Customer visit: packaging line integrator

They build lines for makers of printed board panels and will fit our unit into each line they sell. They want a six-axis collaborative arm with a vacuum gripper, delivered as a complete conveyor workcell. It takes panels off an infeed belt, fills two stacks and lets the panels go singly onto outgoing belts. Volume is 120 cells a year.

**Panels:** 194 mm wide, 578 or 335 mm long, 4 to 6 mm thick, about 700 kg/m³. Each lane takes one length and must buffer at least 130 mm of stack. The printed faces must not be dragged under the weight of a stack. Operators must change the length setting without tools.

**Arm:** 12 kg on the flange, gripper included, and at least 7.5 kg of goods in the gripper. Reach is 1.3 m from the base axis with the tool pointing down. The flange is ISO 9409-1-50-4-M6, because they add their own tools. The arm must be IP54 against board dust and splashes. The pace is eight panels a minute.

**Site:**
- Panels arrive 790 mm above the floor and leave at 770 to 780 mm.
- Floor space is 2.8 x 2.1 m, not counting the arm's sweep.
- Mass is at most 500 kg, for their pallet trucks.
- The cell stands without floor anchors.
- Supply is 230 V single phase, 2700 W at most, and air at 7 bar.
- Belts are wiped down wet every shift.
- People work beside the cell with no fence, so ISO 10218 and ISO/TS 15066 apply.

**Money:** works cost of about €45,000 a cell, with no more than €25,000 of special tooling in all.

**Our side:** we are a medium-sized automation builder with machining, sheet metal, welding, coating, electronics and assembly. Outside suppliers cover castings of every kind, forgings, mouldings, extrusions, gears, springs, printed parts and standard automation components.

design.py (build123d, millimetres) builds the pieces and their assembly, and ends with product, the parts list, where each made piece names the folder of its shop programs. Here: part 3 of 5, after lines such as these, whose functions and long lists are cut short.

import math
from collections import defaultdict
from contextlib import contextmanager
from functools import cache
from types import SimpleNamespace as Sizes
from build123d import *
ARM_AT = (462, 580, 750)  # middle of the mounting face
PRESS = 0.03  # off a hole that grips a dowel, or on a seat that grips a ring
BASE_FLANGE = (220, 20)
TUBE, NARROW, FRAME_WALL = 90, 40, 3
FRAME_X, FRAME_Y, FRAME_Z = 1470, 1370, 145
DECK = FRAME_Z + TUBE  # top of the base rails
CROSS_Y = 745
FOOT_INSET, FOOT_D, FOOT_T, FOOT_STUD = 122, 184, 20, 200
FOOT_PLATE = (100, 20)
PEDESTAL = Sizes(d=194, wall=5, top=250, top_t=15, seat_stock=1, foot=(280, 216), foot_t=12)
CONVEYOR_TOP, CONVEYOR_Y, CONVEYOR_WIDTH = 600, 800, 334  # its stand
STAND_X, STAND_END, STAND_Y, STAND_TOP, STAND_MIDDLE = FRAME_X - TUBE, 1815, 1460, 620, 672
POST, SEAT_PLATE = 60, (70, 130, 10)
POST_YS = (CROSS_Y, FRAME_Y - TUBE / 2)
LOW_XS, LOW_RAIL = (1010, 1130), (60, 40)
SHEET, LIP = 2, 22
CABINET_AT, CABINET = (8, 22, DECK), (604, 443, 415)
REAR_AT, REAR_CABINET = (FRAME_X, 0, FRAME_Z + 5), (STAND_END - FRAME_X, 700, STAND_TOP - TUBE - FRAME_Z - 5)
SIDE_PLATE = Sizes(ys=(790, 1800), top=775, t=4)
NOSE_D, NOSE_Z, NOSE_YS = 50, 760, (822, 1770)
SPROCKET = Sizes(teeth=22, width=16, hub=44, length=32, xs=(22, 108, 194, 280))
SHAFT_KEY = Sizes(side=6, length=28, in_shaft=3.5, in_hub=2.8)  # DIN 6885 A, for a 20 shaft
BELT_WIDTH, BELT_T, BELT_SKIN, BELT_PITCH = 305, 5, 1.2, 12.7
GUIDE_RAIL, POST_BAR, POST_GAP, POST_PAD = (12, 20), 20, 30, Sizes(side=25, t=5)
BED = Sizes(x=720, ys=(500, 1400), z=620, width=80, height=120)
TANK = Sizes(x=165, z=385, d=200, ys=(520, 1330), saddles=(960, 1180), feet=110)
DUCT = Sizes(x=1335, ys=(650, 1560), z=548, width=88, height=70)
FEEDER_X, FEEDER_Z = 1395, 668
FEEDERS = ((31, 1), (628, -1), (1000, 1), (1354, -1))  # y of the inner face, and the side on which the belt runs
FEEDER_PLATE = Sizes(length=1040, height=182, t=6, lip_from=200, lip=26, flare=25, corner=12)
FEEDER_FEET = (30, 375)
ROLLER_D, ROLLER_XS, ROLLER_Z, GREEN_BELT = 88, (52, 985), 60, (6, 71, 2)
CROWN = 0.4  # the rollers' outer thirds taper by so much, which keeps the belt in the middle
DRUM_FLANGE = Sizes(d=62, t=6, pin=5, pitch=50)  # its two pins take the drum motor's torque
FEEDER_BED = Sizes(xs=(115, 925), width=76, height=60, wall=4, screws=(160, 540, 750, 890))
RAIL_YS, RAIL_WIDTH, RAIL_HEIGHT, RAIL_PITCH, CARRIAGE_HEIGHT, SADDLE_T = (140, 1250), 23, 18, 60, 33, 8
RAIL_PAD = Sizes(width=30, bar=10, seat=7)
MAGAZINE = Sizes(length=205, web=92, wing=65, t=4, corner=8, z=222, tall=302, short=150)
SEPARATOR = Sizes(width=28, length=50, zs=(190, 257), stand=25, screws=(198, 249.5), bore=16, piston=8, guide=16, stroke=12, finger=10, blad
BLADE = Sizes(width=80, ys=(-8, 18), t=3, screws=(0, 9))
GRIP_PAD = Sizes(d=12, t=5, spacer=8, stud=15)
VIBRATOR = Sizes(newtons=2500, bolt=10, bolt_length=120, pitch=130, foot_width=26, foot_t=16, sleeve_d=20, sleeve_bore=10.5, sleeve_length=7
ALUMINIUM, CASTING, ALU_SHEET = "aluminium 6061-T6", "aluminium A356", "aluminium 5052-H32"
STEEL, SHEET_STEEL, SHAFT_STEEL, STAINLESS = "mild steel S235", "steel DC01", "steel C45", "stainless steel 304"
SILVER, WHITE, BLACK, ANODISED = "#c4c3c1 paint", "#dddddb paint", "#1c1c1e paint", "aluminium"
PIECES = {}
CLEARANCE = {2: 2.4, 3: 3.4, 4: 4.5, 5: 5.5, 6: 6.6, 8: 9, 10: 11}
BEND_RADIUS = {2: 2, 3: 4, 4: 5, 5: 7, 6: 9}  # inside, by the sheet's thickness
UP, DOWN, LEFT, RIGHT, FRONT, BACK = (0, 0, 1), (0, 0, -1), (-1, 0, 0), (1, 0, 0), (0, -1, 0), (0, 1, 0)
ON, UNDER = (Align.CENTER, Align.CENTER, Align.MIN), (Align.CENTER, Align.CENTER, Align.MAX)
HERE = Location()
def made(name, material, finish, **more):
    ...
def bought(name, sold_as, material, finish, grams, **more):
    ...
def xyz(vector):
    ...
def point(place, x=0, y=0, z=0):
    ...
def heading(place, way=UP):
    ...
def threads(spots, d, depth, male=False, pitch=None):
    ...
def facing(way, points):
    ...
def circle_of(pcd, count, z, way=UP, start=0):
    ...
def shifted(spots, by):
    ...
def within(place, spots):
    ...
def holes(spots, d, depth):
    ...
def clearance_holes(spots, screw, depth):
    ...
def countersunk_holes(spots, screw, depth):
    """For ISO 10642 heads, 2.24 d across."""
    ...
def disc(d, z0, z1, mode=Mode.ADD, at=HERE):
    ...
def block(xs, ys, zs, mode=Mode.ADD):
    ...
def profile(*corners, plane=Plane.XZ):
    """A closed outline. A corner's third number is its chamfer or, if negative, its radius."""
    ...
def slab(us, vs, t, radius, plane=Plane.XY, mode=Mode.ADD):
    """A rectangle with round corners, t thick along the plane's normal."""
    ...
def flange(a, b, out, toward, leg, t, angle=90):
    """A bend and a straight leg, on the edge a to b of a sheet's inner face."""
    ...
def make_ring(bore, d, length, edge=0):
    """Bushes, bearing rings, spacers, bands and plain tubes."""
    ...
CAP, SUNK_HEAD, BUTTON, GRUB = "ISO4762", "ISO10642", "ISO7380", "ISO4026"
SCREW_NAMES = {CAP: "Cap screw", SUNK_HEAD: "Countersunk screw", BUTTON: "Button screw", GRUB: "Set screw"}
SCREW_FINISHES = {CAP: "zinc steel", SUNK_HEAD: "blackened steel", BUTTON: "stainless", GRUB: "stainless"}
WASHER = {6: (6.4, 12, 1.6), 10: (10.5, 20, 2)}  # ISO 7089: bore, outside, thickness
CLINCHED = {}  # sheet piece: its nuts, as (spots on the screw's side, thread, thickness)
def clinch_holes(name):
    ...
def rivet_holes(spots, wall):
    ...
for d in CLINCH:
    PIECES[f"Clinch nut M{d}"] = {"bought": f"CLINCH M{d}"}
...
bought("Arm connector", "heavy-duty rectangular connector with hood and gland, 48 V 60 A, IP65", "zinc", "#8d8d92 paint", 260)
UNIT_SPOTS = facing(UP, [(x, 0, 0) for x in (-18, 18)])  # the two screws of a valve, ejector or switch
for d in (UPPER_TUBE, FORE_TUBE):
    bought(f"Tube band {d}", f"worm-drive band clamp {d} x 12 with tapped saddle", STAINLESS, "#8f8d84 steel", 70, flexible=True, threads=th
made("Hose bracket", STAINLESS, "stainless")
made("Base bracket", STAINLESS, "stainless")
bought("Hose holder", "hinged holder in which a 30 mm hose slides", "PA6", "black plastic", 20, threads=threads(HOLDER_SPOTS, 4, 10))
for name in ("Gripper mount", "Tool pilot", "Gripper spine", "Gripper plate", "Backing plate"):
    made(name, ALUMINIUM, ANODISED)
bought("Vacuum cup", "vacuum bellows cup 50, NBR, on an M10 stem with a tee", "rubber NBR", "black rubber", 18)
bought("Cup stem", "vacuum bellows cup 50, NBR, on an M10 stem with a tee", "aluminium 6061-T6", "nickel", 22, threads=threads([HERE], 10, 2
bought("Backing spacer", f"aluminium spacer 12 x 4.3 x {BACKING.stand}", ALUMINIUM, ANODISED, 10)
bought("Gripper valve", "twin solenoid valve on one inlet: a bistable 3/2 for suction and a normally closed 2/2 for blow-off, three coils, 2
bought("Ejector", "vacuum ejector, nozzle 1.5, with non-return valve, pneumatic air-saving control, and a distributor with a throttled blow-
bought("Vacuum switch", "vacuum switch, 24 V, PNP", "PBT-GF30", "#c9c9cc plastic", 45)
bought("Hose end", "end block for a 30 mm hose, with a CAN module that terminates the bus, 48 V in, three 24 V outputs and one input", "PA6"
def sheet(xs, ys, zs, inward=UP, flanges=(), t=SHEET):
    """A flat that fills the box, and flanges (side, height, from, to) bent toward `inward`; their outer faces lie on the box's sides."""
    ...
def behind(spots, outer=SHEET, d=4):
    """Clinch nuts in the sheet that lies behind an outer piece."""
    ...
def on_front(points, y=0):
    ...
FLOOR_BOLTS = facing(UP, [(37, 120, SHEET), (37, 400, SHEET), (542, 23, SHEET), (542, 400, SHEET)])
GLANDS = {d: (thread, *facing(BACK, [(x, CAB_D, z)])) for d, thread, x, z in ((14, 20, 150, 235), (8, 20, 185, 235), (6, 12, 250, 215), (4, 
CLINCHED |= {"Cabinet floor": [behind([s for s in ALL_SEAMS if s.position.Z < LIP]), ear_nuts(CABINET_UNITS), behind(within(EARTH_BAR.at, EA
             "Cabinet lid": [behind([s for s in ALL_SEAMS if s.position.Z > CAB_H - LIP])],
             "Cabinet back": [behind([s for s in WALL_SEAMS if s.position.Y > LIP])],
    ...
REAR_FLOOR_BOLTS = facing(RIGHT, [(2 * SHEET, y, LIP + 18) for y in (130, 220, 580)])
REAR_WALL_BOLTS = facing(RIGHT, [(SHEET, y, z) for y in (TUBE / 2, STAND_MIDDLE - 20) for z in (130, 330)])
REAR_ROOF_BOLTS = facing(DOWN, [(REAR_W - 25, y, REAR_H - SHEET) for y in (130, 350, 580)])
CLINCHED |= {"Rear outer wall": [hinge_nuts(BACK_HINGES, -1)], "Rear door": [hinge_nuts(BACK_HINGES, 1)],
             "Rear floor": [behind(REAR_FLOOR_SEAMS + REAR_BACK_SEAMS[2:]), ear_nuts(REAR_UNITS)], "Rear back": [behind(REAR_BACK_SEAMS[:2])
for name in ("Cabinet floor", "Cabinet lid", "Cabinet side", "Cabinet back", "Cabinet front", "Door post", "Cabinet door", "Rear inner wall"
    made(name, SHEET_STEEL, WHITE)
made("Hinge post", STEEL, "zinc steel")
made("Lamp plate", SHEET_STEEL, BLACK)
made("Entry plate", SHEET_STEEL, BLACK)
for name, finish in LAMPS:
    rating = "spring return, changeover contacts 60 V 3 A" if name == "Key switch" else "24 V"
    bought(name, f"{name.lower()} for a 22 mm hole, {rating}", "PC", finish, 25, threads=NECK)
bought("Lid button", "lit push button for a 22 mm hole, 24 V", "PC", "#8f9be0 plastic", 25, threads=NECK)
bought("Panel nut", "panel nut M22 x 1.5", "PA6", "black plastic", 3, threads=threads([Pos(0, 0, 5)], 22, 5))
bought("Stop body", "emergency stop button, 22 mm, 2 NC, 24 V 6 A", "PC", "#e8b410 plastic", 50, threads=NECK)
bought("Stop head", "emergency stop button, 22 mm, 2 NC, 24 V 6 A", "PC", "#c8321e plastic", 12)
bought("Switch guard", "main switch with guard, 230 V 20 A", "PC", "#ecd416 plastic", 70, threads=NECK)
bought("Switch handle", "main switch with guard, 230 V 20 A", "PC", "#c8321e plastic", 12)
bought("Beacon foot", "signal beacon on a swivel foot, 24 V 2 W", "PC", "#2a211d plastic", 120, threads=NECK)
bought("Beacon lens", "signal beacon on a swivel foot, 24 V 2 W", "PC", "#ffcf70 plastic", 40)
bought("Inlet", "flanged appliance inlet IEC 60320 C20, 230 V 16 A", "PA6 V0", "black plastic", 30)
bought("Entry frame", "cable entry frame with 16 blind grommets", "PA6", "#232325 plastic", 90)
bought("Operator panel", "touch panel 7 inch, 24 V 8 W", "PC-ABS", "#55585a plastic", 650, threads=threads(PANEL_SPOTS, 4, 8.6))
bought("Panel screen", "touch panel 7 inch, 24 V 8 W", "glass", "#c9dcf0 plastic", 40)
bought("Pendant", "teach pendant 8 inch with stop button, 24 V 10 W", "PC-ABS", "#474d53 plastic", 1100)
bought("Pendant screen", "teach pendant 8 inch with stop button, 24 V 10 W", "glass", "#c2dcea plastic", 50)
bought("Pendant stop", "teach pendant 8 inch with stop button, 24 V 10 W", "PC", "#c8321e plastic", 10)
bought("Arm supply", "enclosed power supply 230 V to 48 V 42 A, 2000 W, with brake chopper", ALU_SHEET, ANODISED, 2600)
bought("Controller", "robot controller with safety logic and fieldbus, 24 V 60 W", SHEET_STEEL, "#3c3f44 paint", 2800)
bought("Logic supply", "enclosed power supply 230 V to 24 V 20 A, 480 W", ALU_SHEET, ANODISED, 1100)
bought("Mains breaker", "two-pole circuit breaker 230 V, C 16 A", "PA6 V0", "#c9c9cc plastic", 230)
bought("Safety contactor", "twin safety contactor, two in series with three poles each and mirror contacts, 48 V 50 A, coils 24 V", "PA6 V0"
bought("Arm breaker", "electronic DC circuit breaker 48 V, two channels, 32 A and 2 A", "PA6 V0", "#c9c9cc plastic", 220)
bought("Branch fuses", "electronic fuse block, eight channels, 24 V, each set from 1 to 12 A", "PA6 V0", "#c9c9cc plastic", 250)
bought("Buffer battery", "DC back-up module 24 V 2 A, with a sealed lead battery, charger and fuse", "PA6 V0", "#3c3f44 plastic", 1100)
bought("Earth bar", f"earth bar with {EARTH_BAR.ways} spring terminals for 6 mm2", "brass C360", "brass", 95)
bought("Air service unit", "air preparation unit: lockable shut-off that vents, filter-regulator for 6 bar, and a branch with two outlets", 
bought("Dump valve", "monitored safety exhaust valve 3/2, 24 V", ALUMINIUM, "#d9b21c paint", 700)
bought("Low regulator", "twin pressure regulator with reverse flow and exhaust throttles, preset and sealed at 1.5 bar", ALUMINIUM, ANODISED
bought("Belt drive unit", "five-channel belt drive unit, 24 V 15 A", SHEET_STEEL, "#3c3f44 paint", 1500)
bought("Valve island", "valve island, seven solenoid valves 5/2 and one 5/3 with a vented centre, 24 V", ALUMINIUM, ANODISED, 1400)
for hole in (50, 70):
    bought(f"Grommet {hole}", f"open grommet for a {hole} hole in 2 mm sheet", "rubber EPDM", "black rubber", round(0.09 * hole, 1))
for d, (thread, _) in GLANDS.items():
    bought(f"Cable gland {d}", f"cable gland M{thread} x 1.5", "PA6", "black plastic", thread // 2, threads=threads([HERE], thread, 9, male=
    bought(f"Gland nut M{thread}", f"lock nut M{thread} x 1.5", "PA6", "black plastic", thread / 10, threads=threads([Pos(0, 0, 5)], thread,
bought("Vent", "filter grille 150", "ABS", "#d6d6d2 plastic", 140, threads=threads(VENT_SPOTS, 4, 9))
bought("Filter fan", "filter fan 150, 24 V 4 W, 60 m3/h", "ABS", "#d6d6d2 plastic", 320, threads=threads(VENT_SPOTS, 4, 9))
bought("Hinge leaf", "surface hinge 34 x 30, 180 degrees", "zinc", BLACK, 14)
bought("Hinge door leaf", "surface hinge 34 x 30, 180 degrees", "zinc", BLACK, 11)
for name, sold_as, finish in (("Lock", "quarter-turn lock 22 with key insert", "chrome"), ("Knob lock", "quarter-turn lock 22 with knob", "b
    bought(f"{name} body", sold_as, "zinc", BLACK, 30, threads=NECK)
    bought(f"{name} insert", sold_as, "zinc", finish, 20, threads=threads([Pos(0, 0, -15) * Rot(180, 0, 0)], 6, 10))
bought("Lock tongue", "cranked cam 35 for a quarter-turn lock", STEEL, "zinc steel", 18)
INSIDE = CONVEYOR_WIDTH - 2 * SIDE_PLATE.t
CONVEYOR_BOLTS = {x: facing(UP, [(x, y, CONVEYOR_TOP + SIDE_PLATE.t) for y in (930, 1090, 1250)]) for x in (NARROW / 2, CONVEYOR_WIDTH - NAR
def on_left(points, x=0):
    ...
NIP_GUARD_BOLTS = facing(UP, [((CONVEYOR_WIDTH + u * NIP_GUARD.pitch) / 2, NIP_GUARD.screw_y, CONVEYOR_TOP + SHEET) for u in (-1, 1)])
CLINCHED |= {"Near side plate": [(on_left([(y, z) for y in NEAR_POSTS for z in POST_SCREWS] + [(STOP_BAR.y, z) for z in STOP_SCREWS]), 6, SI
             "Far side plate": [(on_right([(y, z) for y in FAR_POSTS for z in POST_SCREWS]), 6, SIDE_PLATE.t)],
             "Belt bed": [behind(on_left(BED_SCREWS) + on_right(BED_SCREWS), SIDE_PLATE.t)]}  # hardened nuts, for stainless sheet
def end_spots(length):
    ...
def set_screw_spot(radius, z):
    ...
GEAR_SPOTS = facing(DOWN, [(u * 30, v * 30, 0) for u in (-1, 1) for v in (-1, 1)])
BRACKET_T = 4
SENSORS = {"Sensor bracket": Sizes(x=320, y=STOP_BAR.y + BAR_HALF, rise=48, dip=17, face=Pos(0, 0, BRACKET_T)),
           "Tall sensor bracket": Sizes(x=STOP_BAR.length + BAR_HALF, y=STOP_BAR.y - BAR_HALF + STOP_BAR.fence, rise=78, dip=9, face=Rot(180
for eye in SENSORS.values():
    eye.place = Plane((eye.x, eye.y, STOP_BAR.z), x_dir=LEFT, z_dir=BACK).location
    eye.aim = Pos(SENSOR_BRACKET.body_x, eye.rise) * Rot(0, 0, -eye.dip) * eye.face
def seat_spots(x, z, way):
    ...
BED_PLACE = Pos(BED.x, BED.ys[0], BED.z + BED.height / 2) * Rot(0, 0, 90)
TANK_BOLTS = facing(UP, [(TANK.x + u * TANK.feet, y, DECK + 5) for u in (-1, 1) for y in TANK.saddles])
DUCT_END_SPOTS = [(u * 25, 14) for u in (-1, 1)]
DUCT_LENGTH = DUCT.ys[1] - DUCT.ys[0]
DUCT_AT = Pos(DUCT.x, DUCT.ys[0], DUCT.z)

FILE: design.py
DUCT_SCREWS = {way: facing(way, [(x, y, z) for x, inset in DUCT_END_SPOTS for y in (inset, DUCT_LENGTH - inset)]) for way, z in ((DOWN, 0), (UP, DUCT.height + SHEET))}
DUCT_COVER_SPOTS = on_front([(u * 31, DUCT.height / 2 + 1 + v * 21) for u in (-1, 1) for v in (-1, 1)], -SHEET)
DUCT_INLET, DUCT_OUTLET = Pos(0, 760, DUCT.height + SHEET), Pos(0, 200, SHEET)  # for the far feeder's air lines
CLINCHED["Duct end"] = [behind([s for spots in DUCT_SCREWS.values() for s in spots if s.position.Y < LIP] + DUCT_COVER_SPOTS)]


def make_tank():
    r, (near, far), axis = TANK.d / 2, TANK.ys, Pos(TANK.x, 0, TANK.z) * Rot(-90, 0, 0)
    with BuildPart() as tank:
        revolve(profile((0, near), (r, near, -0.8 * r), (r, far, -0.8 * r), (0, far)).moved(axis), Axis(axis.position, BACK))
        for y in TANK.saddles:
            block((TANK.x - 70, TANK.x + 70), (y - 20, y + 20), (DECK, TANK.z - 0.68 * r))
            block((TANK.x - TANK.feet - 10, TANK.x + TANK.feet + 10), (y - 20, y + 20), (DECK, DECK + 5))
        for y in (680, 890):
            disc(24, r - 5, r + 14, at=Plane((TANK.x, y, TANK.z), z_dir=LEFT).location)  # G1/2 ports
        disc(12, TANK.z - 40, TANK.z, at=Pos(TANK.x - r - 8, 680))  # drain cock
        clearance_holes(TANK_BOLTS, 6, 5)
    return tank.part


def make_duct():
    with BuildPart() as channel:
        sheet((-DUCT.width / 2, DUCT.width / 2), (0, DUCT_LENGTH), (0, SHEET), UP, [(LEFT, DUCT.height), (RIGHT, DUCT.height)])
        clearance_holes(DUCT_SCREWS[DOWN], 4, SHEET)
        holes([DUCT_OUTLET], 50, SHEET)
        clearance_holes(within(DUCT_AT.inverse(), seat_spots(DUCT.x, DUCT.z + SHEET, UP)), 6, SHEET)
    return channel.part


def make_duct_end():
    with BuildPart() as end:
        sheet((4.5 - DUCT.width / 2, DUCT.width / 2 - 4.5), (0, SHEET), (SHEET, DUCT.height), BACK, [(UP, LIP + 2), (DOWN, LIP + 2)])
        clinch_holes("Duct end")
    return end.part


def make_duct_lid():
    with BuildPart() as lid:
        slab((-DUCT.width / 2, DUCT.width / 2), (0, DUCT_LENGTH), SHEET, 2, Plane.XY.offset(DUCT.height))
        clearance_holes(DUCT_SCREWS[UP], 4, SHEET)
        holes([DUCT_INLET], 50, SHEET)
    return lid.part


def make_duct_cover():
    with BuildPart() as cover:
        slab((-DUCT.width / 2, DUCT.width / 2), (0, DUCT.height + SHEET), SHEET, 3, Plane.XZ)
        clearance_holes(DUCT_COVER_SPOTS, 4, SHEET)
    return cover.part


TRAY_BOLTS = on_left([(70, 590), (STAND_MIDDLE, 280)], STAND_X - 3)

def make_wire_tray():
    """Runs along the right rail, then up the front post; wires 3 square."""
    back, front, floor = STAND_X - 3, STAND_X - 70, DECK + 8
    with BuildPart() as tray:
        for x, z in ((back, floor), (back, floor + 40), (front, floor), (front, floor + 40)):
            block((x, x + 3), (130, 700), (z, z + 3))
        for y in range(130, 700, 113):
            block((front, back + 3), (y, y + 3), (floor, floor + 3))
            for x in (back, front):
                block((x, x + 3), (y, y + 3), (floor, floor + 43))
        for y in (28, 62, 96, 130):
            block((back, back + 3), (y, y + 3), (floor + 40, 605))
        for z in (floor + 40, 390, 500, 602):
            block((back, back + 3), (28, 133), (z, z + 3))
        for spot in TRAY_BOLTS:
            disc(30, 0, -3, at=spot)
        clearance_holes(TRAY_BOLTS, 6, 3)
    return tray.part


LOW_AT = Pos(LOW_XS[1], 0, FRAME_Z + 6 + LOW_RAIL[1])
LOW_SPOTS = facing(UP, [(0, y, 6) for y in (170, 560)])
LEVER_SPOTS = facing(UP, [(0, y, 54) for y in (350, 380)])
# The low slide is open to the hand, so it has no part in the cycle. It moves only in setting up, while a button is held, slowly and on 1.5 bar,
# which keeps it under the 140 N that ISO/TS 15066 allows on a hand
LOW_SLIDE = Sizes(travel=(200, 530), carriage=(317, 397), cap=10, newtons=120, speed=50)


def dovetail(y, play=0):
    return profile((-14 - play, 30), (14 + play, 30), (18 + play, 38 + play), (-18 - play, 38 + play), plane=Plane.XZ.offset(-y))


def make_low_cylinder():
    """Rodless: the piston takes the carriage along its back."""
    (near, far), cap = LOW_SLIDE.travel, LOW_SLIDE.cap
    with BuildPart() as cylinder:
        block((-22, 22), (155, 575), (0, 6))
        extrude(profile((-25, 6, 5), (25, 6, 5), (25, 30), (-25, 30), plane=Plane.XZ.offset(-near)), amount=far - near, dir=BACK)
        extrude(dovetail(near), amount=far - near, dir=BACK)
        for y in (near - cap, far):
            extrude(profile((-25, 6, 5), (25, 6, 5), (25, 48, 5), (-25, 48, 5), plane=Plane.XZ.offset(-y)), amount=cap, dir=BACK)
        clearance_holes(LOW_SPOTS, 6, 6)
    return cylinder.part


def make_low_carriage():
    near, far = LOW_SLIDE.carriage
    with BuildPart() as carriage:
        block((-25, 25), (near, far), (30.1, 50))
        extrude(dovetail(near, 0.08), amount=far - near, dir=BACK, mode=Mode.SUBTRACT)
        holes(shifted(LEVER_SPOTS, -4), 6, 10)
    return carriage.part


def make_low_bracket():
    """A paddle on the carriage, with its top edge turned over. What it pushes depends on the goods"""
    with BuildPart() as angle:
        sheet((-45, 45), (312, 312 + BRACKET_T), (50, 150), BACK, [(DOWN, 80), (UP, 26)], BRACKET_T)
        clearance_holes(LEVER_SPOTS, 6, 4)
    return angle.part


for name in ("Near side plate", "Far side plate", "Belt bed", "Conveyor tie", "Drive shaft", "Guide post", "Stop post", "Near guide rod", "Far guide rod", "Fence bracket", *SENSORS, "Low bracket",
             "Post pad", "Nip guard"):
    made(name, STAINLESS, "stainless")
for name in ("Stop bar", "Fence"):
    made(name, ALUMINIUM, ANODISED)
made("Bed profile", "aluminium 6063-T6", ANODISED)
made("Near guide", "HDPE", "#15907c plastic")
made("Far guide", "HDPE", "#15907c plastic")
made("Duct", SHEET_STEEL, BLACK)
made("Duct end", ALU_SHEET, ANODISED)
made("Duct lid", ALU_SHEET, ANODISED)
made("Duct cover", ALU_SHEET, ANODISED)
bought("Blue belt", f"modular grid belt {BELT_WIDTH} wide, pitch {BELT_PITCH}", "PP", "#2438b8 plastic", 2900, flexible=True)
bought("Nose axle", f"conveyor roller {NOSE_D} x {INSIDE} with ball bearings and tapped axle", STAINLESS, "stainless", 430, threads=threads(end_spots(INSIDE), 6, 15))
bought("Nose roller", f"conveyor roller {NOSE_D} x {INSIDE} with ball bearings and tapped axle", "PVC", "white plastic", 260)
bought("Sprocket", f"modular belt sprocket, {SPROCKET.teeth} teeth, bore 20 with keyway", "acetal (POM)", "white plastic", 150, threads=threads([set_screw_spot(SPROCKET.hub / 2, 24)], 6, 12))
bought("Shaft key", f"parallel key DIN 6885 A {SHAFT_KEY.side} x {SHAFT_KEY.side} x {SHAFT_KEY.length}", STAINLESS, "stainless", 7.5)
bought("Flange bearing", "two-bolt flange bearing unit, bore 20", STAINLESS, "stainless", 260)
bought("Flange bearing ring", "two-bolt flange bearing unit, bore 20", "hardened stainless steel", "stainless", 100, threads=threads([set_screw_spot(15, 22)], 5, 5))
bought("Gearmotor", "worm gear motor 24 V 90 W, 30 to 1, 6 N m, hollow output 20 with keyway", "aluminium A380", "#8b8a86 paint", 3300, threads=threads(GEAR_SPOTS, 6, 11))
bought("Gearmotor output", "worm gear motor 24 V 90 W, 30 to 1, 6 N m, hollow output 20 with keyway", SHAFT_STEEL, "blackened steel", 600, threads=threads([set_screw_spot(20, 128)], 6, 10))
bought("Post spacer", f"spacer sleeve 12 x 6.4 x {POST_GAP - POST_PAD.t}", STAINLESS, "stainless", 16)
bought("Thumb screw", "knurled thumb screw M6 x 60", STAINLESS, "stainless", 46, threads=threads([HERE], 6, 60, male=True))
bought("Guide knob", "star knob 46 with stud M6 x 15", "PA6", "black plastic", 25, threads=threads([HERE], 6, 15, male=True))
bought("Sensor", "photoelectric sensor with background suppression, class 1 laser, 50 to 800 mm, 24 V, PNP", "PBT-GF30", "#c7a6ae plastic", 15)
bought("Infeed socket", "surface socket M12, 5 poles, 24 V, on a moulded lead", "PBT-GF30", "#9a9a9a plastic", 14)
bought("Tank", "air receiver 25 l, 10 bar, on saddles, with relief valve and drain cock", STAINLESS, "stainless", 11500)
bought("Wire tray", "wire mesh cable tray 70 x 40 with a riser", STEEL, "zinc steel", 420)
bought("Low cylinder", "rodless air cylinder 32 x 250 on a foot rail", ALUMINIUM, "#b9b6a6 paint", 1300)
bought("Low carriage", "rodless air cylinder 32 x 250 on a foot rail", ALUMINIUM, "#b9b6a6 paint", 200, threads=threads(shifted(LEVER_SPOTS, -4), 6, 10))


# ================================================================ feeders; `hand` is the side of the plate on which the belt runs
FP = FEEDER_PLATE
STRIP = Sizes(xs=(520, FP.length + 5), z=112, section=(6, 18), screws=(600, 720, 840, 960))
FOOT_SCREWS = (-17.5, 17.5)
FOOT_Y = 42
OUTSIDE_UNITS = {"Exhaust valve": (140, 140), "Vibrator": (345, 86), "Tensioner": (ROLLER_XS[1] + 38, ROLLER_Z), "Idler block": (ROLLER_XS[1], ROLLER_Z)}
TAKE_UP = 6  # each end of the idler slides so far each way: together they tension the belt, and singly they track it
STAY = Sizes(xs=(735, FP.length), zs=(34, 98), screws=FEEDER_BED.screws[2:])
SIGHT_WINDOW = ((45, 105), (100, 124))
SPARE_HOLES = ((105, 70), (135, 70), (105, 36), (922, 36))
MAGAZINE_HOLES = [(x, FP.height - 16) for x in range(45, 256, 30)] + [(x, FP.height - 36) for x in range(45, 136, 30)]  # a magazine moves along the upper row
MAGAZINE_SCREWS = [(x, FP.height - 16) for x in (25, 55, 145, 175)]


def outside(hand, points):
    return facing((0, -hand, 0), [(x, -hand * FP.t, z) for x, z in points])


def outside_place(hand, name, y=FP.t):
    x, z = OUTSIDE_UNITS[name]
    return Plane((x, -hand * y, z), x_dir=RIGHT, z_dir=(0, -hand, 0)).location


def inside(hand, points, y=0):
    return facing((0, hand, 0), [(x, hand * y, z) for x, z in points])


def foot_spots(hand, z=FP.t):
    return facing(UP, [(x + u, hand * FOOT_Y, z) for x in FEEDER_FEET for u in FOOT_SCREWS])


def roller_place(hand, x):
    return Plane((x, 0, ROLLER_Z), x_dir=UP, z_dir=(0, hand, 0)).location


TENSIONER_SPOTS = facing(UP, [(0, v * 14, 0) for v in (-1, 1)])
DRUM_PINS = facing(UP, [(u * DRUM_FLANGE.pitch / 2, 0, 0) for u in (-1, 1)])
UNIT_SCREWS = {"Exhaust valve": UNIT_SPOTS, "Tensioner": TENSIONER_SPOTS}
UNIT_GRIP = {"Exhaust valve": 25, "Tensioner": 15}
VIBRATOR_SPOTS = facing(UP, [(u * VIBRATOR.pitch / 2, 0, 0) for u in (-1, 1)])
VIBRATOR_BOLTS = within(outside_place(1, "Vibrator"), VIBRATOR_SPOTS)  # on the outer face of a right-hand plate


def take_up_slot(hand):
    with BuildSketch(Plane(outside_place(hand, "Idler block"))) as slot:
        SlotCenterToCenter(2 * TAKE_UP, CLEARANCE[10])
    return slot.sketch


def make_feeder_plate(hand):
    t, low, inward, outward = FP.t, BEND_RADIUS[FP.t] + FP.t, (0, hand, 0), (0, -hand, 0)
    with BuildPart() as plate:
        extrude(profile((-5, low), (FP.length, low, -FP.corner), (FP.length, FP.height), (-5, FP.height, -FP.corner)), amount=t, dir=outward)
        for x in FEEDER_FEET:
            flange((x - 35, 0, low), (x + 35, 0, low), DOWN, inward, 50, t)
        flange((FP.lip_from, -hand * t, FP.height), (FP.length, -hand * t, FP.height), UP, outward, FP.lip, t, FP.flare)
        fillet(plate.edges().group_by(Axis.X)[-1].sort_by(Axis.Z)[-1], FP.corner)
        countersunk_holes(foot_spots(hand), 6, t)
        clearance_holes(outside(hand, [(ROLLER_XS[0], ROLLER_Z)]), 10, t)
        holes(within(roller_place(hand, ROLLER_XS[0]), DRUM_PINS), DRUM_FLANGE.pin + 0.1, t)
        extrude(take_up_slot(hand), amount=t, dir=inward, mode=Mode.SUBTRACT)
        slab(*SIGHT_WINDOW, hand * t, 4, Plane.XZ, Mode.SUBTRACT)
        clearance_holes(outside(hand, [(x, ROLLER_Z + 20) for x in FEEDER_BED.screws]), 6, t)
        clearance_holes(outside(hand, SPARE_HOLES), 6, t)
        holes(outside(hand, [(x, STRIP.z) for x in STRIP.screws] + MAGAZINE_HOLES), 5, t)
        for name, spots in UNIT_SCREWS.items():
            holes(within(outside_place(hand, name), spots), 4, t)
        if hand > 0:
            clearance_holes(VIBRATOR_BOLTS, VIBRATOR.bolt, t)
    return plate.part


def make_idler_stay():
    """Screwed to the bed's inner side, it carries the idler's other end"""
    with BuildPart() as plate:
        slab(STAY.xs, STAY.zs, FP.t, 5, Plane.XZ)
        extrude(take_up_slot(1), amount=FP.t, dir=BACK, mode=Mode.SUBTRACT)
        clearance_holes(outside(1, [(x, ROLLER_Z + 20) for x in STAY.screws]), 6, FP.t)
        holes(within(outside_place(1, "Tensioner"), TENSIONER_SPOTS), 4, FP.t)
    return plate.part


def bed_nuts(side, xs=FEEDER_BED.screws):
    return inside(side, [(x, ROLLER_Z + 20 - BED_MIDDLE) for x in xs], FEEDER_BED.width / 2)


def make_feeder_bed():
    """Along x, about its middle; drilled on both sides, so that it serves either hand. A vibrator's sleeves pass one wall and bear on the other."""
    b = FEEDER_BED
    bolts = within(Pos(0, -b.width / 2, -BED_MIDDLE), shifted(VIBRATOR_BOLTS, -FP.t))
    with BuildPart() as tube:
        for less, mode in ((0, Mode.ADD), (b.wall, Mode.SUBTRACT)):
            slab((less - b.width / 2, b.width / 2 - less), (less - b.height / 2, b.height / 2 - less), b.xs[1] - b.xs[0], 5 - less, Plane.YZ.offset(b.xs[0]), mode)
        for hand in (-1, 1):
            rivet_holes(bed_nuts(hand), b.wall)
        clearance_holes(bolts, VIBRATOR.bolt, b.wall)
        holes(shifted(bolts, b.wall - b.width), VIBRATOR.sleeve_d + 0.5, b.wall)
    return tube.part


BED_MIDDLE = ROLLER_Z + ROLLER_D / 2 - 0.4 - FEEDER_BED.height / 2
GREEN_WHEELS = [(x, ROLLER_Z, ROLLER_D / 2) for x in ROLLER_XS]


def make_drum_axle():
    f, length = DRUM_FLANGE, 118
    with BuildPart() as axle:
        disc(25, 0, length)
        disc(f.d, 0, f.t)
        with Locations(*DRUM_PINS):
            Cylinder(f.pin / 2, FP.t - 1, align=UNDER)
        holes(end_spots(length)[:1], 10, 22)
        disc(12, length - 6, length, Mode.SUBTRACT)  # cable outlet
    return axle.part


def make_roller_shell(hub):
    r, start, end, recess = ROLLER_D / 2, GREEN_BELT[0] - 4, GREEN_BELT[1] + 4, DRUM_FLANGE.d / 2 + 1
    third = (end - start) / 3
    crown = [(r - CROWN, start, 1), (r, start + third), (r, end - third), (r - CROWN, end, 1)]
    near = [(12.55, DRUM_FLANGE.t + 1), (recess, DRUM_FLANGE.t + 1), (recess, start)] if hub else [(12.55, start)]
    far = [(35, end), (35, end + 12), (33, end + 12), (33, end + hub, 2), (22, end + hub), (22, end + hub - 3), (12.55, end + hub - 3)] if hub else [(12.55, end)]
    with BuildPart() as shell:
        revolve(profile(*near, *crown, *far), Axis.Z)
    return shell.part


def make_feeder_strip():
    t, height = STRIP.section
    with BuildPart() as strip:
        block(STRIP.xs, (-t / 2, t / 2), (-height / 2, height / 2))
        clearance_holes(on_front([(x, 0) for x in STRIP.screws], -t / 2), 5, t)
    return strip.part


def make_feeder_block():
    with BuildPart() as riser:
        block((-35, 35), (-40, 40), (0, FEEDER_Z - STAND_TOP))
        clearance_holes(facing(UP, [(u, 0, FEEDER_Z - STAND_TOP) for u in FOOT_SCREWS]), 6, FEEDER_Z - STAND_TOP)
    return riser.part


KNOB_Y = -95  # leaves 24 for the fingers beside the side plate
RAIL_SPOTS = facing(UP, [(0, y, 0) for y in range(RAIL_YS[0] + 15, RAIL_YS[1], RAIL_PITCH)])
RAIL_WEB = 9  # under the screws' heads
CARRIAGE_SPOTS = facing(UP, [(u, 0, CARRIAGE_HEIGHT) for u in FOOT_SCREWS])


def make_feeder_saddle():
    with BuildPart() as plate:
        slab((-35, 35), (KNOB_Y - 20, 35), SADDLE_T, 5)
        clearance_holes(shifted(CARRIAGE_SPOTS, SADDLE_T - CARRIAGE_HEIGHT), 6, SADDLE_T)
        holes([Pos(0, KNOB_Y, SADDLE_T)], 8, SADDLE_T)
    return plate.part


def make_rail_pad():
    """Welded on a beam; z = 0 is the rail's seat. Seat and shoulder of both pads are milled in one set-up after welding, so that the rails lie level and parallel"""
    p = RAIL_PAD
    with BuildPart() as pad:
        block((-p.width / 2, p.width / 2), RAIL_YS, (-p.seat, p.bar - p.seat))
        block((-RAIL_WIDTH / 2, p.width / 2), RAIL_YS, (0, p.bar), Mode.SUBTRACT)
        holes(RAIL_SPOTS, 6, p.seat)
    return pad.part


def rail_section(y, play=0):
    w = RAIL_WIDTH / 2 + play
    half = [(w, 0), (w, 6 + play), (w - 3, 9 + play), (w - 3, 11 - play), (w, 14 - play), (w, RAIL_HEIGHT + play)]
    return profile(*half, *[(-u, v) for u, v in half[::-1]], plane=Plane.XZ.offset(-y))


def make_rail():
    with BuildPart() as rail:
        extrude(rail_section(RAIL_YS[0]), amount=RAIL_YS[1] - RAIL_YS[0], dir=BACK)
        holes(shifted(RAIL_SPOTS, RAIL_HEIGHT), 11, RAIL_HEIGHT - RAIL_WEB)
        clearance_holes(shifted(RAIL_SPOTS, RAIL_WEB), 6, RAIL_WEB)
    return rail.part


def make_carriage():
    """Only the two holes that are used are drawn"""
    with BuildPart() as carriage:
        block((-24, 24), (-40, 40), (5, CARRIAGE_HEIGHT))
        extrude(rail_section(0, 0.05), amount=40, both=True, mode=Mode.SUBTRACT)
        holes(CARRIAGE_SPOTS, 6, 12)
    return carriage.part


# A magazine: x from its front corner, y from the side plate's inner face, z from the plate's underside.
MAG = MAGAZINE
ANGLE_XS = (20, 48)


def angle_spots(zs):
    return [(x, z) for u in ANGLE_XS for x in (u, MAG.length - u) for z in zs]


def make_magazine_bracket():
    s, middle, face = SEPARATOR, MAG.length / 2, -BRACKET_T / 2
    with BuildPart() as plate:
        extrude(profile((-45, FP.height + 6, -4), (5, FP.height + 6), (5, FP.height - 30, -4), (MAG.length, FP.height - 30, -4), (MAG.length, s.zs[1] + 1, -4), (-45, s.zs[1] + 1, -4)),
                amount=BRACKET_T / 2, both=True)
        slab((middle - BLADE.width / 2 - 2, middle + BLADE.width / 2 + 2), (s.blade_z - 7, s.pad_z + 8), BRACKET_T, 3, Plane.XZ.offset(face), Mode.SUBTRACT)  # for the escapement
        clearance_holes(on_front(MAGAZINE_SCREWS, face), 5, BRACKET_T)
        clearance_holes(on_front([(middle, z) for z in s.screws], face), 4, BRACKET_T)
        holes(on_front(angle_spots([MAG.z + 15]), face), 4, BRACKET_T)
        holes(on_front([(x, z) for x in (-32, -10, 12, 171, 193) for z in (FP.height + 18, FP.height + 38)], face), 8.5, BRACKET_T)  # for other tooling
    return plate.part


def make_magazine_angle(height):
    """A corner guide for the stack, with its screws sunk flush; it is the same upside down, for the other corner."""
    with BuildPart() as angle:
        sheet((0, MAG.web), (0, MAG.t), (-height / 2, height / 2), BACK, [(LEFT, MAG.wing)], MAG.t)
        fillet(angle.edges().filter_by(Axis.X).group_by(Axis.Y)[-1], MAG.corner)
        countersunk_holes(inside(1, [(x, v * (height / 2 - 15)) for x in ANGLE_XS for v in (-1, 1)], MAG.t), 4, MAG.t)
        rows = (-1, 0, 1) if height == MAG.tall else (-1, 1)
        clearance_holes(on_left([(MAG.wing - 15, v * (height / 2 - 28)) for v in rows]), 5, MAG.t)  # for a liner
        if height == MAG.tall:
            clearance_holes(on_front([(x, 0) for x in ANGLE_XS]), 5, MAG.t)
    return angle.part


def make_magazine_tie():
    with BuildPart() as strip:
        slab((10, MAG.length - 10), (-11, 11), BRACKET_T, 3, Plane.XZ.offset(-BRACKET_T / 2))
        holes(on_front(angle_spots([0]), -BRACKET_T / 2), 4, BRACKET_T)
    return strip.part


# The escapement: x from the magazine's middle, y from the side plate's inner face toward the goods, z from the plate's underside.
SEPARATOR_SPOTS = facing(BACK, [(0, -SEPARATOR.stand, z) for z in SEPARATOR.screws])
BLADE_Z = SEPARATOR.blade_z + SEPARATOR.finger / 2
BLADE_SPOTS = facing(UP, [(0, y, BLADE_Z) for y in BLADE.screws])
PAD_SPOT = Plane((0, SEPARATOR.pad_reach - SEPARATOR.stroke, SEPARATOR.pad_z), z_dir=BACK).location


def piston_and_finger(z, tip, chamber, play=0):
    """From the finger's tip back to the piston, which fills y from and to `chamber`."""
    s, half = SEPARATOR, SEPARATOR.finger / 2 + play
    mode = Mode.SUBTRACT if play else Mode.ADD
    block((-half, half), (chamber[1], tip), (z - half, z + half), mode)
    disc(s.bore - 0.1 + 2 * play, *chamber, mode, Plane((0, 0, z), z_dir=BACK).location)


def make_separator():
    s = SEPARATOR
    wall = -s.stand - s.guide
    with BuildPart() as body:
        slab((-s.width / 2, s.width / 2), s.zs, s.length, 2, Plane.XZ.offset(s.stand))
        for z in (s.blade_z, s.pad_z):
            piston_and_finger(z, -s.stand, (wall - s.piston - s.stroke, wall), 0.05)
        holes(SEPARATOR_SPOTS, 4, 9)
    return body.part


def make_blade_finger():
    """Out, as it rests."""
    s = SEPARATOR
    wall = -s.stand - s.guide
    with BuildPart() as finger:
        piston_and_finger(s.blade_z, s.blade_reach, (wall - s.piston, wall))
        holes(BLADE_SPOTS, 3, 7)
    return finger.part


def make_pad_finger():
    """Back, as it rests."""
    s = SEPARATOR
    wall = -s.stand - s.guide - s.stroke
    with BuildPart() as finger:
        piston_and_finger(s.pad_z, s.pad_reach - s.stroke, (wall - s.piston, wall))
        holes([PAD_SPOT], 4, 8)
    return finger.part


def make_separator_blade():
    with BuildPart() as blade:
        slab((-BLADE.width / 2, BLADE.width / 2), BLADE.ys, BLADE.t, 4, Plane.XY.offset(BLADE_Z))
        countersunk_holes(shifted(BLADE_SPOTS, BLADE.t), 3, BLADE.t)
    return blade.part


def make_separator_pad():
    p = GRIP_PAD
    with BuildPart() as pad:
        revolve(profile((0, -p.stud), (2, -p.stud, 0.4), (2, 0), (p.d / 2, 0), (p.d / 2, p.t, -1), (0, p.t)), Axis.Z)
    return pad.part


def make_exhaust_valve():
    """In the escapement's blue line, so that the blade shoots out again at once."""
    grip = UNIT_GRIP["Exhaust valve"]
    with BuildPart() as valve:
        slab((-30, 30), (-20, 20), grip, 3)
        disc(20, -115, -30, at=Pos(0, 0, 13) * Rot(0, 90, 0))  # silencer
        disc(10, 30, 105, at=Pos(0, 0, 13) * Rot(0, 90, 0))  # throttle's spindle
        clearance_holes(shifted(UNIT_SPOTS, grip), 4, grip)
    return valve.part


def make_vibrator():
    v = VIBRATOR
    with BuildPart() as body:
        with BuildSketch():
            SlotCenterToCenter(v.pitch, v.foot_width)
        extrude(amount=v.foot_t)
        revolve(profile((0, 0), (54, 0), (54, 62, -16), (0, 62)), Axis.Z)
        slab((-36, 36), (30, 70), 50, 10)
        slab((40, 135), (18, 46), 30, 10)
        disc(44, 0, 34, at=Pos(122, 34))
        disc(18, 20, 34, Mode.SUBTRACT, Pos(122, 34))
        with BuildSketch(Plane.XY.offset(62)):  # the sunk cover of its exhaust
            Circle(36)
            with Locations((0, -8)):
                Rectangle(72, 36, align=(Align.CENTER, Align.MAX), mode=Mode.INTERSECT)
        extrude(amount=-1.5, mode=Mode.SUBTRACT)
        clearance_holes(shifted(VIBRATOR_SPOTS, v.foot_t), v.bolt, v.foot_t)
    return body.part


def jack_spot(x):
    return Plane((x, 0, UNIT_GRIP["Tensioner"] / 2), z_dir=RIGHT).location


def make_idler_block():
    """Lies under the head of the idler's screw, which clamps it once the belt is taut."""
    t = UNIT_GRIP["Tensioner"]
    with BuildPart() as slider:
        block((-12, 24), (-12, 12), (0, t))
        clearance_holes([Pos(0, 0, t)], 10, t)
        holes([jack_spot(24)], 6, 16)
    return slider.part


def make_tensioner():
    """Its screw draws the take-up block, and with it the idler."""
    with BuildPart() as stop:
        block((-8, 8), (-22, 22), (0, UNIT_GRIP["Tensioner"]))
        clearance_holes([jack_spot(8)], 6, 16)
        clearance_holes(shifted(TENSIONER_SPOTS, UNIT_GRIP["Tensioner"]), 4, UNIT_GRIP["Tensioner"])
    return stop.part


for name in ("Feeder plate left", "Feeder plate right", "Magazine bracket", "Magazine tie", "Tall angle", "Short angle", "Idler stay"):
    made(name, ALU_SHEET, ANODISED)
for name in ("Feeder bed", "Feeder strip", "Feeder block", "Tensioner", "Idler block"):
    made(name, ALUMINIUM, ANODISED)
made("Feeder saddle", STAINLESS, "stainless")
made("Separator blade", STAINLESS, "stainless")
made("Rail pad", STEEL, WHITE)
bought("Green belt", f"endless PVC conveyor belt {GREEN_BELT[1] - GREEN_BELT[0]} x {GREEN_BELT[2]}", "fabric", "#17603f plastic", 330)
bought("Drum axle", f"crowned drum motor {ROLLER_D} on a pinned stainless flange, 24 V 30 W, 3 N m", STAINLESS, "stainless", 560, threads=threads(end_spots(0)[:1], 10, 22))
bought("Drum shell", f"crowned drum motor {ROLLER_D} on a pinned stainless flange, 24 V 30 W, 3 N m", STAINLESS, "stainless", 1400)
bought("Idler axle", f"crowned belt idler {ROLLER_D} with ball bearings and tapped stainless axle", STAINLESS, "stainless", 270, threads=threads(end_spots(FEEDER_BED.width), 10, 22))
bought("Idler shell", f"crowned belt idler {ROLLER_D} with ball bearings and tapped stainless axle", ALUMINIUM, ANODISED, 420)
bought("Rail", "low profile stainless rail 25 with two carriages", "hardened stainless steel", "stainless", 2950)
bought("Carriage", "low profile stainless rail 25 with two carriages", "hardened stainless steel", "stainless", 510, threads=threads(CARRIAGE_SPOTS, 6, 12))
bought("Saddle knob", "star knob 46 with stud M8 x 30", "PA6", "black plastic", 35, threads=threads([HERE], 8, 30, male=True))
ESCAPEMENT = f"twin air cylinder with two fingers (escapement), bore {SEPARATOR.bore}, stroke {SEPARATOR.stroke}, interlocked, the lower finger sprung out"
bought("Separator", ESCAPEMENT, ALUMINIUM, ANODISED, 220, threads=threads(SEPARATOR_SPOTS, 4, 9))
bought("Blade finger", ESCAPEMENT, STAINLESS, "stainless", 48, threads=threads(BLADE_SPOTS, 3, 7))
bought("Pad finger", ESCAPEMENT, STAINLESS, "stainless", 48, threads=threads([PAD_SPOT], 4, 8))
bought("Separator pad", f"rubber buffer {GRIP_PAD.d} x {GRIP_PAD.t} with stud M4 x {GRIP_PAD.stud}", "rubber NBR", "black rubber", 3, threads=threads([HERE], 4, GRIP_PAD.stud, male=True))
bought("Pad spacer", f"aluminium spacer {GRIP_PAD.d} x 4.3 x {GRIP_PAD.spacer}", ALUMINIUM, ANODISED, 2.1)
bought("Separator spacer", f"aluminium spacer 8 x 4.3 x {SEPARATOR.stand}", ALUMINIUM, ANODISED, 2.4)
bought("Exhaust valve", "quick exhaust valve with throttle and silencer, on a mounting block", ALUMINIUM, "#b5b5b5 steel", 210)
bought("Vibrator", f"pneumatic turbine vibrator with inlet throttle, {VIBRATOR.newtons} N at 6 bar, foot for two M{VIBRATOR.bolt}", "aluminium A380", "#e6b80f paint", 1100)
bought("Vibrator sleeve", f"steel spacer sleeve {VIBRATOR.sleeve_d} x {VIBRATOR.sleeve_bore} x {VIBRATOR.sleeve_length}", STEEL, "zinc steel", 134)
PIECES["Vibrator nut"] = {"bought": f"ISO7040 M{VIBRATOR.bolt}"}


# ================================================================ the frame
def mitred_ring(names, xs, ys, z, w):
    """Front, right, back and left tubes, each with its long side outward."""
    corners = ((xs[0], ys[0]), (xs[1], ys[0]), (xs[1], ys[1]), (xs[0], ys[1]))
    for k, (name, (x, y)) in enumerate(zip(names, corners)):
        span = (xs, ys)[k % 2]
        tube(name, w, TUBE, span[1] - span[0], Pos(x, y, z + TUBE / 2) * Rot(0, 0, 90 * k) * Pos(0, w / 2, 0), mitres=(45, -45))


def tube(name, w, h, length, *places, mitres=(0, 0)):
    TUBES.setdefault(name, Sizes(w=w, h=h, length=length, mitres=mitres, places=[])).places.extend(places)
    made(name, STEEL, WHITE)


def upright(x, y):
    return Plane((x, y, DECK), x_dir=UP, z_dir=BACK).location


def lengthwise(x, y, z=FRAME_Z + TUBE / 2):
    return Pos(x, y, z) * Rot(0, 0, 90)


TUBES = {}
mitred_ring(("Front rail", "Right rail", "Back rail", "Left rail"), (0, FRAME_X), (0, FRAME_Y), FRAME_Z, TUBE)
mitred_ring(("Conveyor end", "Conveyor beam", "Conveyor end", "Conveyor beam"), (0, CONVEYOR_WIDTH), (CONVEYOR_Y, FRAME_Y), CONVEYOR_TOP - TUBE, NARROW)
mitred_ring(("Stand end", "Outer beam", "Stand end", "Inner beam"), (STAND_X, STAND_END), (0, STAND_Y), STAND_TOP - TUBE, TUBE)
BAY, BACK_BAY = CROSS_Y - 1.5 * TUBE, FRAME_Y - CROSS_Y - 1.5 * TUBE  # between the front, cross and back rails
tube("Cross rail", TUBE, TUBE, FRAME_X - 2 * TUBE, Pos(TUBE, CROSS_Y, FRAME_Z + TUBE / 2))
tube("Pedestal rail", TUBE, TUBE, BAY, *[lengthwise(ARM_AT[0] + u * 88, TUBE) for u in (-1, 1)])
tube("Tank rail", TUBE, TUBE, BACK_BAY, lengthwise(CONVEYOR_WIDTH - TUBE / 2 + 6, CROSS_Y + TUBE / 2))
tube("Low rail", *LOW_RAIL, BAY, *[lengthwise(x, TUBE, LOW_AT.position.Z - LOW_RAIL[1] / 2) for x in LOW_XS])
tube("Low strut", NARROW, NARROW, 300, Plane((LOW_XS[0], 200, LOW_AT.position.Z), x_dir=(0, math.cos(math.radians(30)), 0.5), z_dir=RIGHT).location * Pos(-NARROW / 2 * math.tan(math.radians(60)), 0, 0), mitres=(-60, 0))
tube("Conveyor post", NARROW, TUBE, CONVEYOR_TOP - TUBE - DECK, *[upright(x, y) for x in (NARROW / 2, CONVEYOR_WIDTH - NARROW / 2) for y in (CONVEYOR_Y + TUBE / 2, FRAME_Y - TUBE / 2)])
for name, y in (("Front post", TUBE / 2), ("Middle post", STAND_MIDDLE), ("Back post", FRAME_Y - TUBE / 2)):
    tube(name, TUBE, TUBE, STAND_TOP - TUBE - DECK, upright(STAND_X + TUBE / 2, y))
tube("Stand tie", TUBE, TUBE, STAND_END - STAND_X - 2 * TUBE, Pos(FRAME_X, STAND_MIDDLE, STAND_TOP - TUBE / 2))
tube("Bed post", POST, POST, BED.z - SEAT_PLATE[2] - DECK, *[upright(BED.x, y) for y in POST_YS])
tube("Duct post", POST, POST, DUCT.z - SEAT_PLATE[2] - DECK, *[upright(DUCT.x, y) for y in POST_YS])


def feeder_place(y):
    return Pos(FEEDER_X, y, FEEDER_Z)


RAIL_PLACES = [Pos(FEEDER_X + x, 0, STAND_TOP + RAIL_PAD.seat) for x in FEEDER_FEET]
UNDER_RAILS = [s for p in RAIL_PLACES for s in within(p, shifted(RAIL_SPOTS, -RAIL_PAD.seat))]  # where the pads' taps run out into the beams
FRAME_EARTH = Pos(CABINET_AT[0] + GLANDS[3][1].position.X, 502, DECK + PEDESTAL.foot_t)  # on the pedestal's foot

# The M6 rivet nuts in the frame's tubes, at their mouths
FRAME_NUTS = [*within(Pos(CABINET_AT), shifted(FLOOR_BOLTS, -SHEET)), *within(Pos(REAR_AT), shifted(REAR_WALL_BOLTS + REAR_ROOF_BOLTS, -SHEET) + shifted(REAR_FLOOR_BOLTS, -2 * SHEET)),
              *[s for spots in CONVEYOR_BOLTS.values() for s in shifted(spots, -SIDE_PLATE.t)], *shifted(TANK_BOLTS, -5), *shifted(TRAY_BOLTS, -3), *within(LOW_AT, shifted(LOW_SPOTS, -6)),
              *shifted(NIP_GUARD_BOLTS, -SHEET), *[s for y, hand in FEEDERS[::3] for s in within(feeder_place(y), foot_spots(hand, STAND_TOP - FEEDER_Z))]]


def tube_nuts(name, place, spots=FRAME_NUTS):
    """Those that lie on the tube at this place, between its mitres."""
    t, found = TUBES[name], []
    for spot in spots:
        x, y, z = (place.inverse() * spot).position
        start, end = (abs(slope) * t.w / 2 + slope * y for slope in (math.tan(math.radians(m)) for m in (t.mitres[0], -t.mitres[1])))
        if start < x < t.length - end and abs(y) < t.w / 2 + 0.01 and abs(z) < t.h / 2 + 0.01:
            found.append(spot)
    return found


def make_frame_tube(name):
    """Along x from its start, about its middle."""
    t = TUBES[name]
    start, end = (t.w / 2 * math.tan(math.radians(m)) for m in t.mitres)
    taps = {tuple(round(v) for v in local.position): local for p in t.places for local in within(p.inverse(), tube_nuts(name, p))}
    with BuildPart() as member:
        for less, mode in ((0, Mode.ADD), (FRAME_WALL, Mode.SUBTRACT)):
            slab((less - t.w / 2, t.w / 2 - less), (less - t.h / 2, t.h / 2 - less), t.length, 2 * FRAME_WALL - less, Plane.YZ, mode)
        if start or end:
            low, high = abs(start), t.length - abs(end)
            extrude(profile((low - 2 * start, -t.w), (high - 2 * end, -t.w), (high + 2 * end, t.w), (low + 2 * start, t.w), plane=Plane.XY), amount=t.h, both=True, mode=Mode.INTERSECT)
        if taps:
            rivet_holes(list(taps.values()), FRAME_WALL)
        if run_outs := tube_nuts(name, t.places[0], UNDER_RAILS):
            clearance_holes(within(t.places[0].inverse(), run_outs), 6, FRAME_WALL)
    return member.part


ROOF_AT, ROOF_HOLE = Pos(FRAME_X, TUBE, STAND_TOP - TUBE + 12), Pos(200, 330, SHEET)


def make_foot_plate():
    """In a corner of the frame, which is at its origin."""
    side, t = FOOT_PLATE
    with BuildPart() as plate:
        extrude(profile((0, 0, 6), (side, 0), (side, 35), (35, side), (0, side), plane=Plane.XY), amount=t, dir=UP)
        holes([Pos(FOOT_INSET - TUBE, FOOT_INSET - TUBE, t)], 24, t)
    return plate.part


def make_foot_disc():
    with BuildPart() as foot:
        revolve(profile((0, 0), (FOOT_D / 2, 0, 2), (FOOT_D / 2, FOOT_T - 2, -5), (28, FOOT_T), (0, FOOT_T)), Axis.Z)
        holes([Pos(0, 0, FOOT_T)], 24, FOOT_T)
        holes(circle_of(140, 6, FOOT_T, start=10), 17.5, FOOT_T)  # for anchors
    return foot.part


def make_pedestal_tube():
    return make_ring(PEDESTAL.d - 2 * PEDESTAL.wall, PEDESTAL.d, PEDESTAL_LENGTH)


def make_seat_plate(hole):
    w, length, t = SEAT_PLATE
    with BuildPart() as plate:
        slab((-w / 2, w / 2), (-length / 2, length / 2), -t, 5)
        holes(facing(UP, [(0, v * 50, 0) for v in (-1, 1)]), hole, t)
        disc(10.5, 0, -t, Mode.SUBTRACT)  # vents the post
    return plate.part


def make_rear_roof():
    """Closes the rear cabinet between the stand's beams"""
    with BuildPart() as roof:
        slab((0, STAND_END - STAND_X - 2 * TUBE), (0, STAND_MIDDLE - 1.5 * TUBE), SHEET, 8)
        holes([ROOF_HOLE], 70, SHEET)
    return roof.part


def make_pedestal_foot():
    w, d = PEDESTAL.foot
    with BuildPart() as plate:
        slab((-w / 2, w / 2), (-d / 2, d / 2), PEDESTAL.foot_t, 10)
        disc(60, 0, PEDESTAL.foot_t, Mode.SUBTRACT)
    return plate.part


def make_pedestal_top(stock=0):
    """Solid, as it closes the arm's base from below. It is welded with stock on the arm's seat, which is then faced flat."""
    with BuildPart() as plate:
        revolve(profile((0, -PEDESTAL.top_t), (PEDESTAL.top / 2, -PEDESTAL.top_t, 1), (PEDESTAL.top / 2, stock, 1 + stock), (0, stock)), Axis.Z)
        holes(shifted(BASE_BOLTS, -BASE_FLANGE[1]), 8, PEDESTAL.top_t)
        holes(shifted(BASE_DOWELS, PEDESTAL.top_t), 8 - PRESS, PEDESTAL.top_t)
    return plate.part


PEDESTAL_LENGTH = ARM_AT[2] - PEDESTAL.top_t - DECK - PEDESTAL.foot_t
for name in ("Foot plate", "Bed seat", "Duct seat", "Rear roof", "Pedestal foot", "Pedestal tube", "Pedestal top"):
    made(name, STEEL, WHITE)
made("Foot disc", STEEL, "zinc steel")
bought("Base relieved pin", "relieved locating pin 8 m6 x 24", "bearing steel", "bright steel", 8)
PIECES.update({"Foot stud": {"bought": f"ROD M24x{FOOT_STUD}"}, "Foot nut": {"bought": "ISO4032 M24"}, "Stem nut": {"bought": "ISO4032 M10"}, "Earth nut": {"bought": "ISO4032 M5"},
               "Bearing nut": {"bought": "ISO4032 M8", "finish": "stainless"},
               "Base dowel": {"bought": "ISO2338 8x24"}, "Tool dowel": {"bought": "ISO2338 6x16"}})


# ================================================================ putting it together
PLACES, BODIES, JOINS, ORDER = defaultdict(list), defaultdict(list), [], [[]]
JOINTS, COUPLES, DRIVES, STOPS, CABLES = [], [], [], [], []
BODIES["frame"] = []


def copy(name, place, body="frame"):
    PLACES[name].append(place)
    BODIES[body].append(f"{name}-{len(PLACES[name])}")
    return BODIES[body][-1]


def step(copies, way, travel):
    ORDER[-1].append({"put": list(copies), "from": xyz(way), "travel": travel} if travel else {"put": list(copies)})
    return copies


def by_side(spots):
    sides = defaultdict(list)
    for spot in spots:
        sides[tuple(round(v, 2) + 0 for v in heading(spot))].append(spot)
    return sides.values()


def put(name, place, way=UP, travel=0, body="frame", **joined):
    """One copy, coming from `way` in its own coordinates, joined as the keywords say."""
    if name in CLINCHED and travel:  # its nuts go in on the bench
        with aside(f"{name.lower()} {len(PLACES[name]) + 1} with nuts", heading(place, way), travel):
            return put(name, place, body=body, **joined)
    new = step([copy(name, place, body)], heading(place, way), travel)[0]
    for spots, d, t in CLINCHED.get(name, ()):
        for side in by_side(within(place, shifted(spots, -t))):
            JOINS.extend([nut, new, "press"] for nut in put_all(f"Clinch nut M{d}", [s * Rot(180, 0, 0) for s in side], 5, body))
    for how, others in joined.items():
        JOINS.extend([new, other, how] for other in ([others] if isinstance(others, str) else others))
    return new


def put_all(name, places, travel, body="frame", way=UP):
    return step([copy(name, p, body) for p in places], heading(places[0], way), travel)


def put_unit(parts, place, way=UP, travel=0):
    """The parts of one bought unit, as (name, body)."""
    return step([copy(name, place, body) for name, body in parts], heading(place, way), travel)


def put_round(name, place, how, body="frame"):
    ORDER[-1].append({"put": [copy(name, place, body)], "in_place": how})
    return BODIES[body][-1]


BESIDE_BELTS = False  # true while the conveyor and the feeders are put together
HINGE_SCREW = "Countersunk screw M4x8"  # the magazines' too, so it is stainless everywhere and only one kind is stocked


def screws(standard, d, length, spots, body="frame", deep=0):
    name = f"{SCREW_NAMES[standard]} M{d}x{length}"
    stainless = name == HINGE_SCREW or (BESIDE_BELTS and standard in (CAP, SUNK_HEAD) and d < VIBRATOR.bolt)
    name += " stainless" * (stainless and name != HINGE_SCREW)
    PIECES[name] = {"bought": f"{standard} M{d}x{length}", "finish": "stainless" if stainless else SCREW_FINISHES[standard]}
    return [c for side in by_side(spots) for c in put_all(name, side, length + deep + 2, body)]


def screws_on_washers(d, length, spots, deep=0):
    PIECES[f"Washer M{d}"] = {"bought": f"ISO7089 M{d}", "finish": "stainless"}
    put_all(f"Washer M{d}", spots, deep + 10)
    screws(CAP, d, length, shifted(spots, WASHER[d][2]), deep=deep)


def rivet_nuts(spots, host):
    for side in by_side(spots):
        JOINS.extend([nut, host, "crimp"] for nut in put_all("Rivet nut", side, 15))


@contextmanager
def aside(name, way, travel):
    """What is put in here is built on the bench first."""
    ORDER.append([])
    yield
    steps = ORDER.pop()
    ORDER[-1].append({"group": name, "steps": steps})
    step([f"@{name}"], way, travel)


def hinge(name, on, moves, place, way=UP, **more):
    JOINTS.append({"name": name, "type": "hinge", "on": on, "moves": moves, "at": xyz(place.position), "axis": xyz(heading(place, way)), **more})


def air_slide(name, place, way, span, parts, newtons, speed):
    """A piston, in the body of the same name, that runs from one end of its cylinder to the other. parts: the cylinder's copy and the piston's."""
    JOINTS.append({"name": name, "type": "slide", "on": "frame", "moves": name, "at": xyz(place.position), "axis": xyz(heading(place, way)), "range": list(span)})
    STOPS.extend({"joint": name, "at": end, "between": parts[::-1]} for end in span)
    DRIVES.append({"joint": name, "by": parts, "rated": newtons, "peak": newtons, "speed": speed})


def run(body, place, corners, radius):
    """A cable's points along straights and bends of one radius."""
    corners = [point(place, *c) for c in corners]
    ways = [(b - a).normalized() for a, b in zip(corners, corners[1:])]
    points = [(corners[0], ways[0])]
    for corner, before, after in zip(corners[1:], ways, ways[1:]):
        back = radius * math.tan(math.radians(before.get_angle(after)) / 2)
        points += [(corner - before * back, before), (corner + after * back, after)]
    points.append((corners[-1], ways[-1]))
    return [[body, xyz(p), xyz(w)] for k, (p, w) in enumerate(points) if k == 0 or (p - points[k - 1][0]).length > 0.6]


def backward(points):
    return [[body, p, [-v for v in way]] for body, p, way in points[::-1]]


def cable(d, finish, *runs):
    CABLES.append({"d": d, "finish": finish, "through": [p for r in runs for p in r]})


def wire(d, finish, *corners, place=HERE, body="frame"):
    cable(d, finish, run(body, place, corners, 3.2 * d))


BLACK_WIRE, GREY_WIRE, ORANGE_WIRE, RED_WIRE, BLUE_WIRE, EARTH_WIRE = "black rubber", "#9a9a9a plastic", "#d9701e plastic", "#d8343c plastic", "#2a50b8 plastic", "#9ab81e plastic"


# ---------------------------------------------------------------- the welded frame and its feet
def weld_tube(name, k, way, *to):
    place = TUBES[name].places[k]
    return put(name, place, heading(place.inverse(), way), 100 * bool(to), weld=to)


front = weld_tube("Front rail", 0, UP)
right = weld_tube("Right rail", 0, UP, front)
left = weld_tube("Left rail", 0, UP, front)
back = weld_tube("Back rail", 0, UP, left, right)
cross = weld_tube("Cross rail", 0, UP, left, right)
pedestal_rails = [weld_tube("Pedestal rail", k, UP, front, cross) for k in range(2)]
tank_rail = weld_tube("Tank rail", 0, UP, cross, back)
low_rails = [weld_tube("Low rail", k, UP, front, cross) for k in range(2)]
weld_tube("Low strut", 0, UP, low_rails[0])
CORNERS = [Pos(x, y, 0) * Rot(0, 0, 90 * k) for k, (x, y) in enumerate(((0, 0), (FRAME_X, 0), (FRAME_X, FRAME_Y), (0, FRAME_Y)))]
FOOT_PLATE_Z = FRAME_Z + 2 * FRAME_WALL
for corner, rails in zip(CORNERS, ((front, left), (front, right), (back, right), (back, left))):
    put("Foot plate", corner * Pos(TUBE, TUBE, FOOT_PLATE_Z), DOWN, 40, weld=rails)
posts = [weld_tube("Conveyor post", k, UP, rail) for k, rail in enumerate((left, left, tank_rail, back))]
ends = [weld_tube("Conveyor end", k, UP, posts[k], posts[k + 2]) for k in range(2)]
for k in range(2):
    weld_tube("Conveyor beam", k, UP, *ends, *posts[2 - 2 * k:4 - 2 * k])
posts = [weld_tube(name, 0, UP, right) for name in ("Front post", "Middle post", "Back post")]
inner = weld_tube("Inner beam", 0, UP, *posts)
ends = [weld_tube("Stand end", k, UP, inner) for k in range(2)]
outer = weld_tube("Outer beam", 0, UP, *ends)
tie = weld_tube("Stand tie", 0, UP, inner, outer)
for place, beam in zip(RAIL_PLACES, (inner, outer)):
    put("Rail pad", place, UP, 20, weld=beam)
put("Rear roof", ROOF_AT, DOWN, 20, weld=(inner, outer, tie, ends[0]))
for name, at in (("Bed", BED), ("Duct", DUCT)):
    for k, rail in enumerate((cross, back)):
        put(f"{name} seat", Pos(at.x, POST_YS[k], at.z), UP, 100, weld=weld_tube(f"{name} post", k, UP, rail))
foot = put("Pedestal foot", Pos(*ARM_AT[:2], DECK), UP, 20, weld=pedestal_rails)
column = put("Pedestal tube", Pos(*ARM_AT[:2], DECK + PEDESTAL.foot_t), UP, 20, weld=foot)
pedestal = put("Pedestal top", Pos(ARM_AT), UP, 20, weld=column)
put("Earth stud", FRAME_EARTH, UP, 10, weld=foot)
put("Earth nut", FRAME_EARTH * Pos(0, 0, 1), UP, 15)
for name, t in TUBES.items():
    for k, place in enumerate(PLACES[name]):
        rivet_nuts(tube_nuts(name, place), f"{name}-{k + 1}")
for k, corner in enumerate(CORNERS):
    at = corner * Pos(FOOT_INSET, FOOT_INSET, 0)
    with aside(f"foot {k + 1}", DOWN, 60):
        put("Foot disc", at, DOWN, 30, glue=put("Foot stud", at * Pos(0, 0, FOOT_STUD + 1)))  # screwed in with thread locker
        for z in (FOOT_T, FOOT_T + 21.5, FOOT_PLATE_Z - 21.5):
            put("Foot nut", at * Pos(0, 0, z), UP, FOOT_STUD)

# ---------------------------------------------------------------- tank, tray, low cylinder, duct and transfer bed
put("Tank", HERE, BACK, 900)
screws(CAP, 6, 20, TANK_BOLTS)
put("Wire tray", HERE, UP, 60)
screws(BUTTON, 6, 16, TRAY_BOLTS)
low_slide = put_unit([("Low cylinder", "frame"), ("Low carriage", "low slide")], LOW_AT, UP, 80)
screws(CAP, 6, 20, within(LOW_AT, LOW_SPOTS))
put("Low bracket", LOW_AT, UP, 20, "low slide")
screws(CAP, 6, 12, within(LOW_AT, LEVER_SPOTS), "low slide")
LOW_RANGE = [end - side for end, side in zip(LOW_SLIDE.travel, LOW_SLIDE.carriage)]
air_slide("low slide", LOW_AT * Pos(0, sum(LOW_SLIDE.carriage) / 2, 34), BACK, LOW_RANGE, low_slide, LOW_SLIDE.newtons, LOW_SLIDE.speed)
with aside("duct", UP, 100):
    put("Duct", DUCT_AT)
    put("Grommet 50", DUCT_AT * DUCT_OUTLET, UP, 8)
    for place in (DUCT_AT, DUCT_AT * Pos(0, DUCT_LENGTH, 0) * Rot(0, 0, 180)):
        put("Duct end", place, UP, 80)
        put("Duct cover", place, FRONT, 10)
        screws(BUTTON, 4, 6, within(place, DUCT_COVER_SPOTS))
    screws(BUTTON, 4, 6, within(DUCT_AT, DUCT_SCREWS[DOWN]))
screws(BUTTON, 6, 10, seat_spots(DUCT.x, DUCT.z + SHEET, UP))
put("Duct lid", DUCT_AT, UP, 20)
screws(BUTTON, 4, 6, within(DUCT_AT, DUCT_SCREWS[UP]))
put("Grommet 50", DUCT_AT * DUCT_INLET, UP, 8)
put("Bed profile", BED_PLACE, UP, 140)
screws(CAP, 6, 20, seat_spots(BED.x, BED.z - SEAT_PLATE[2], DOWN))


# ---------------------------------------------------------------- cabinets
def nut_behind(spot, grip, body="frame"):
    put("Panel nut", spot * Pos(0, 0, -grip - 5), DOWN, 45, body)


def fit_device(names, spot, body="frame"):
    put_unit([(name, body) for name in names], spot, UP, 50)
    nut_behind(spot, SHEET, body)
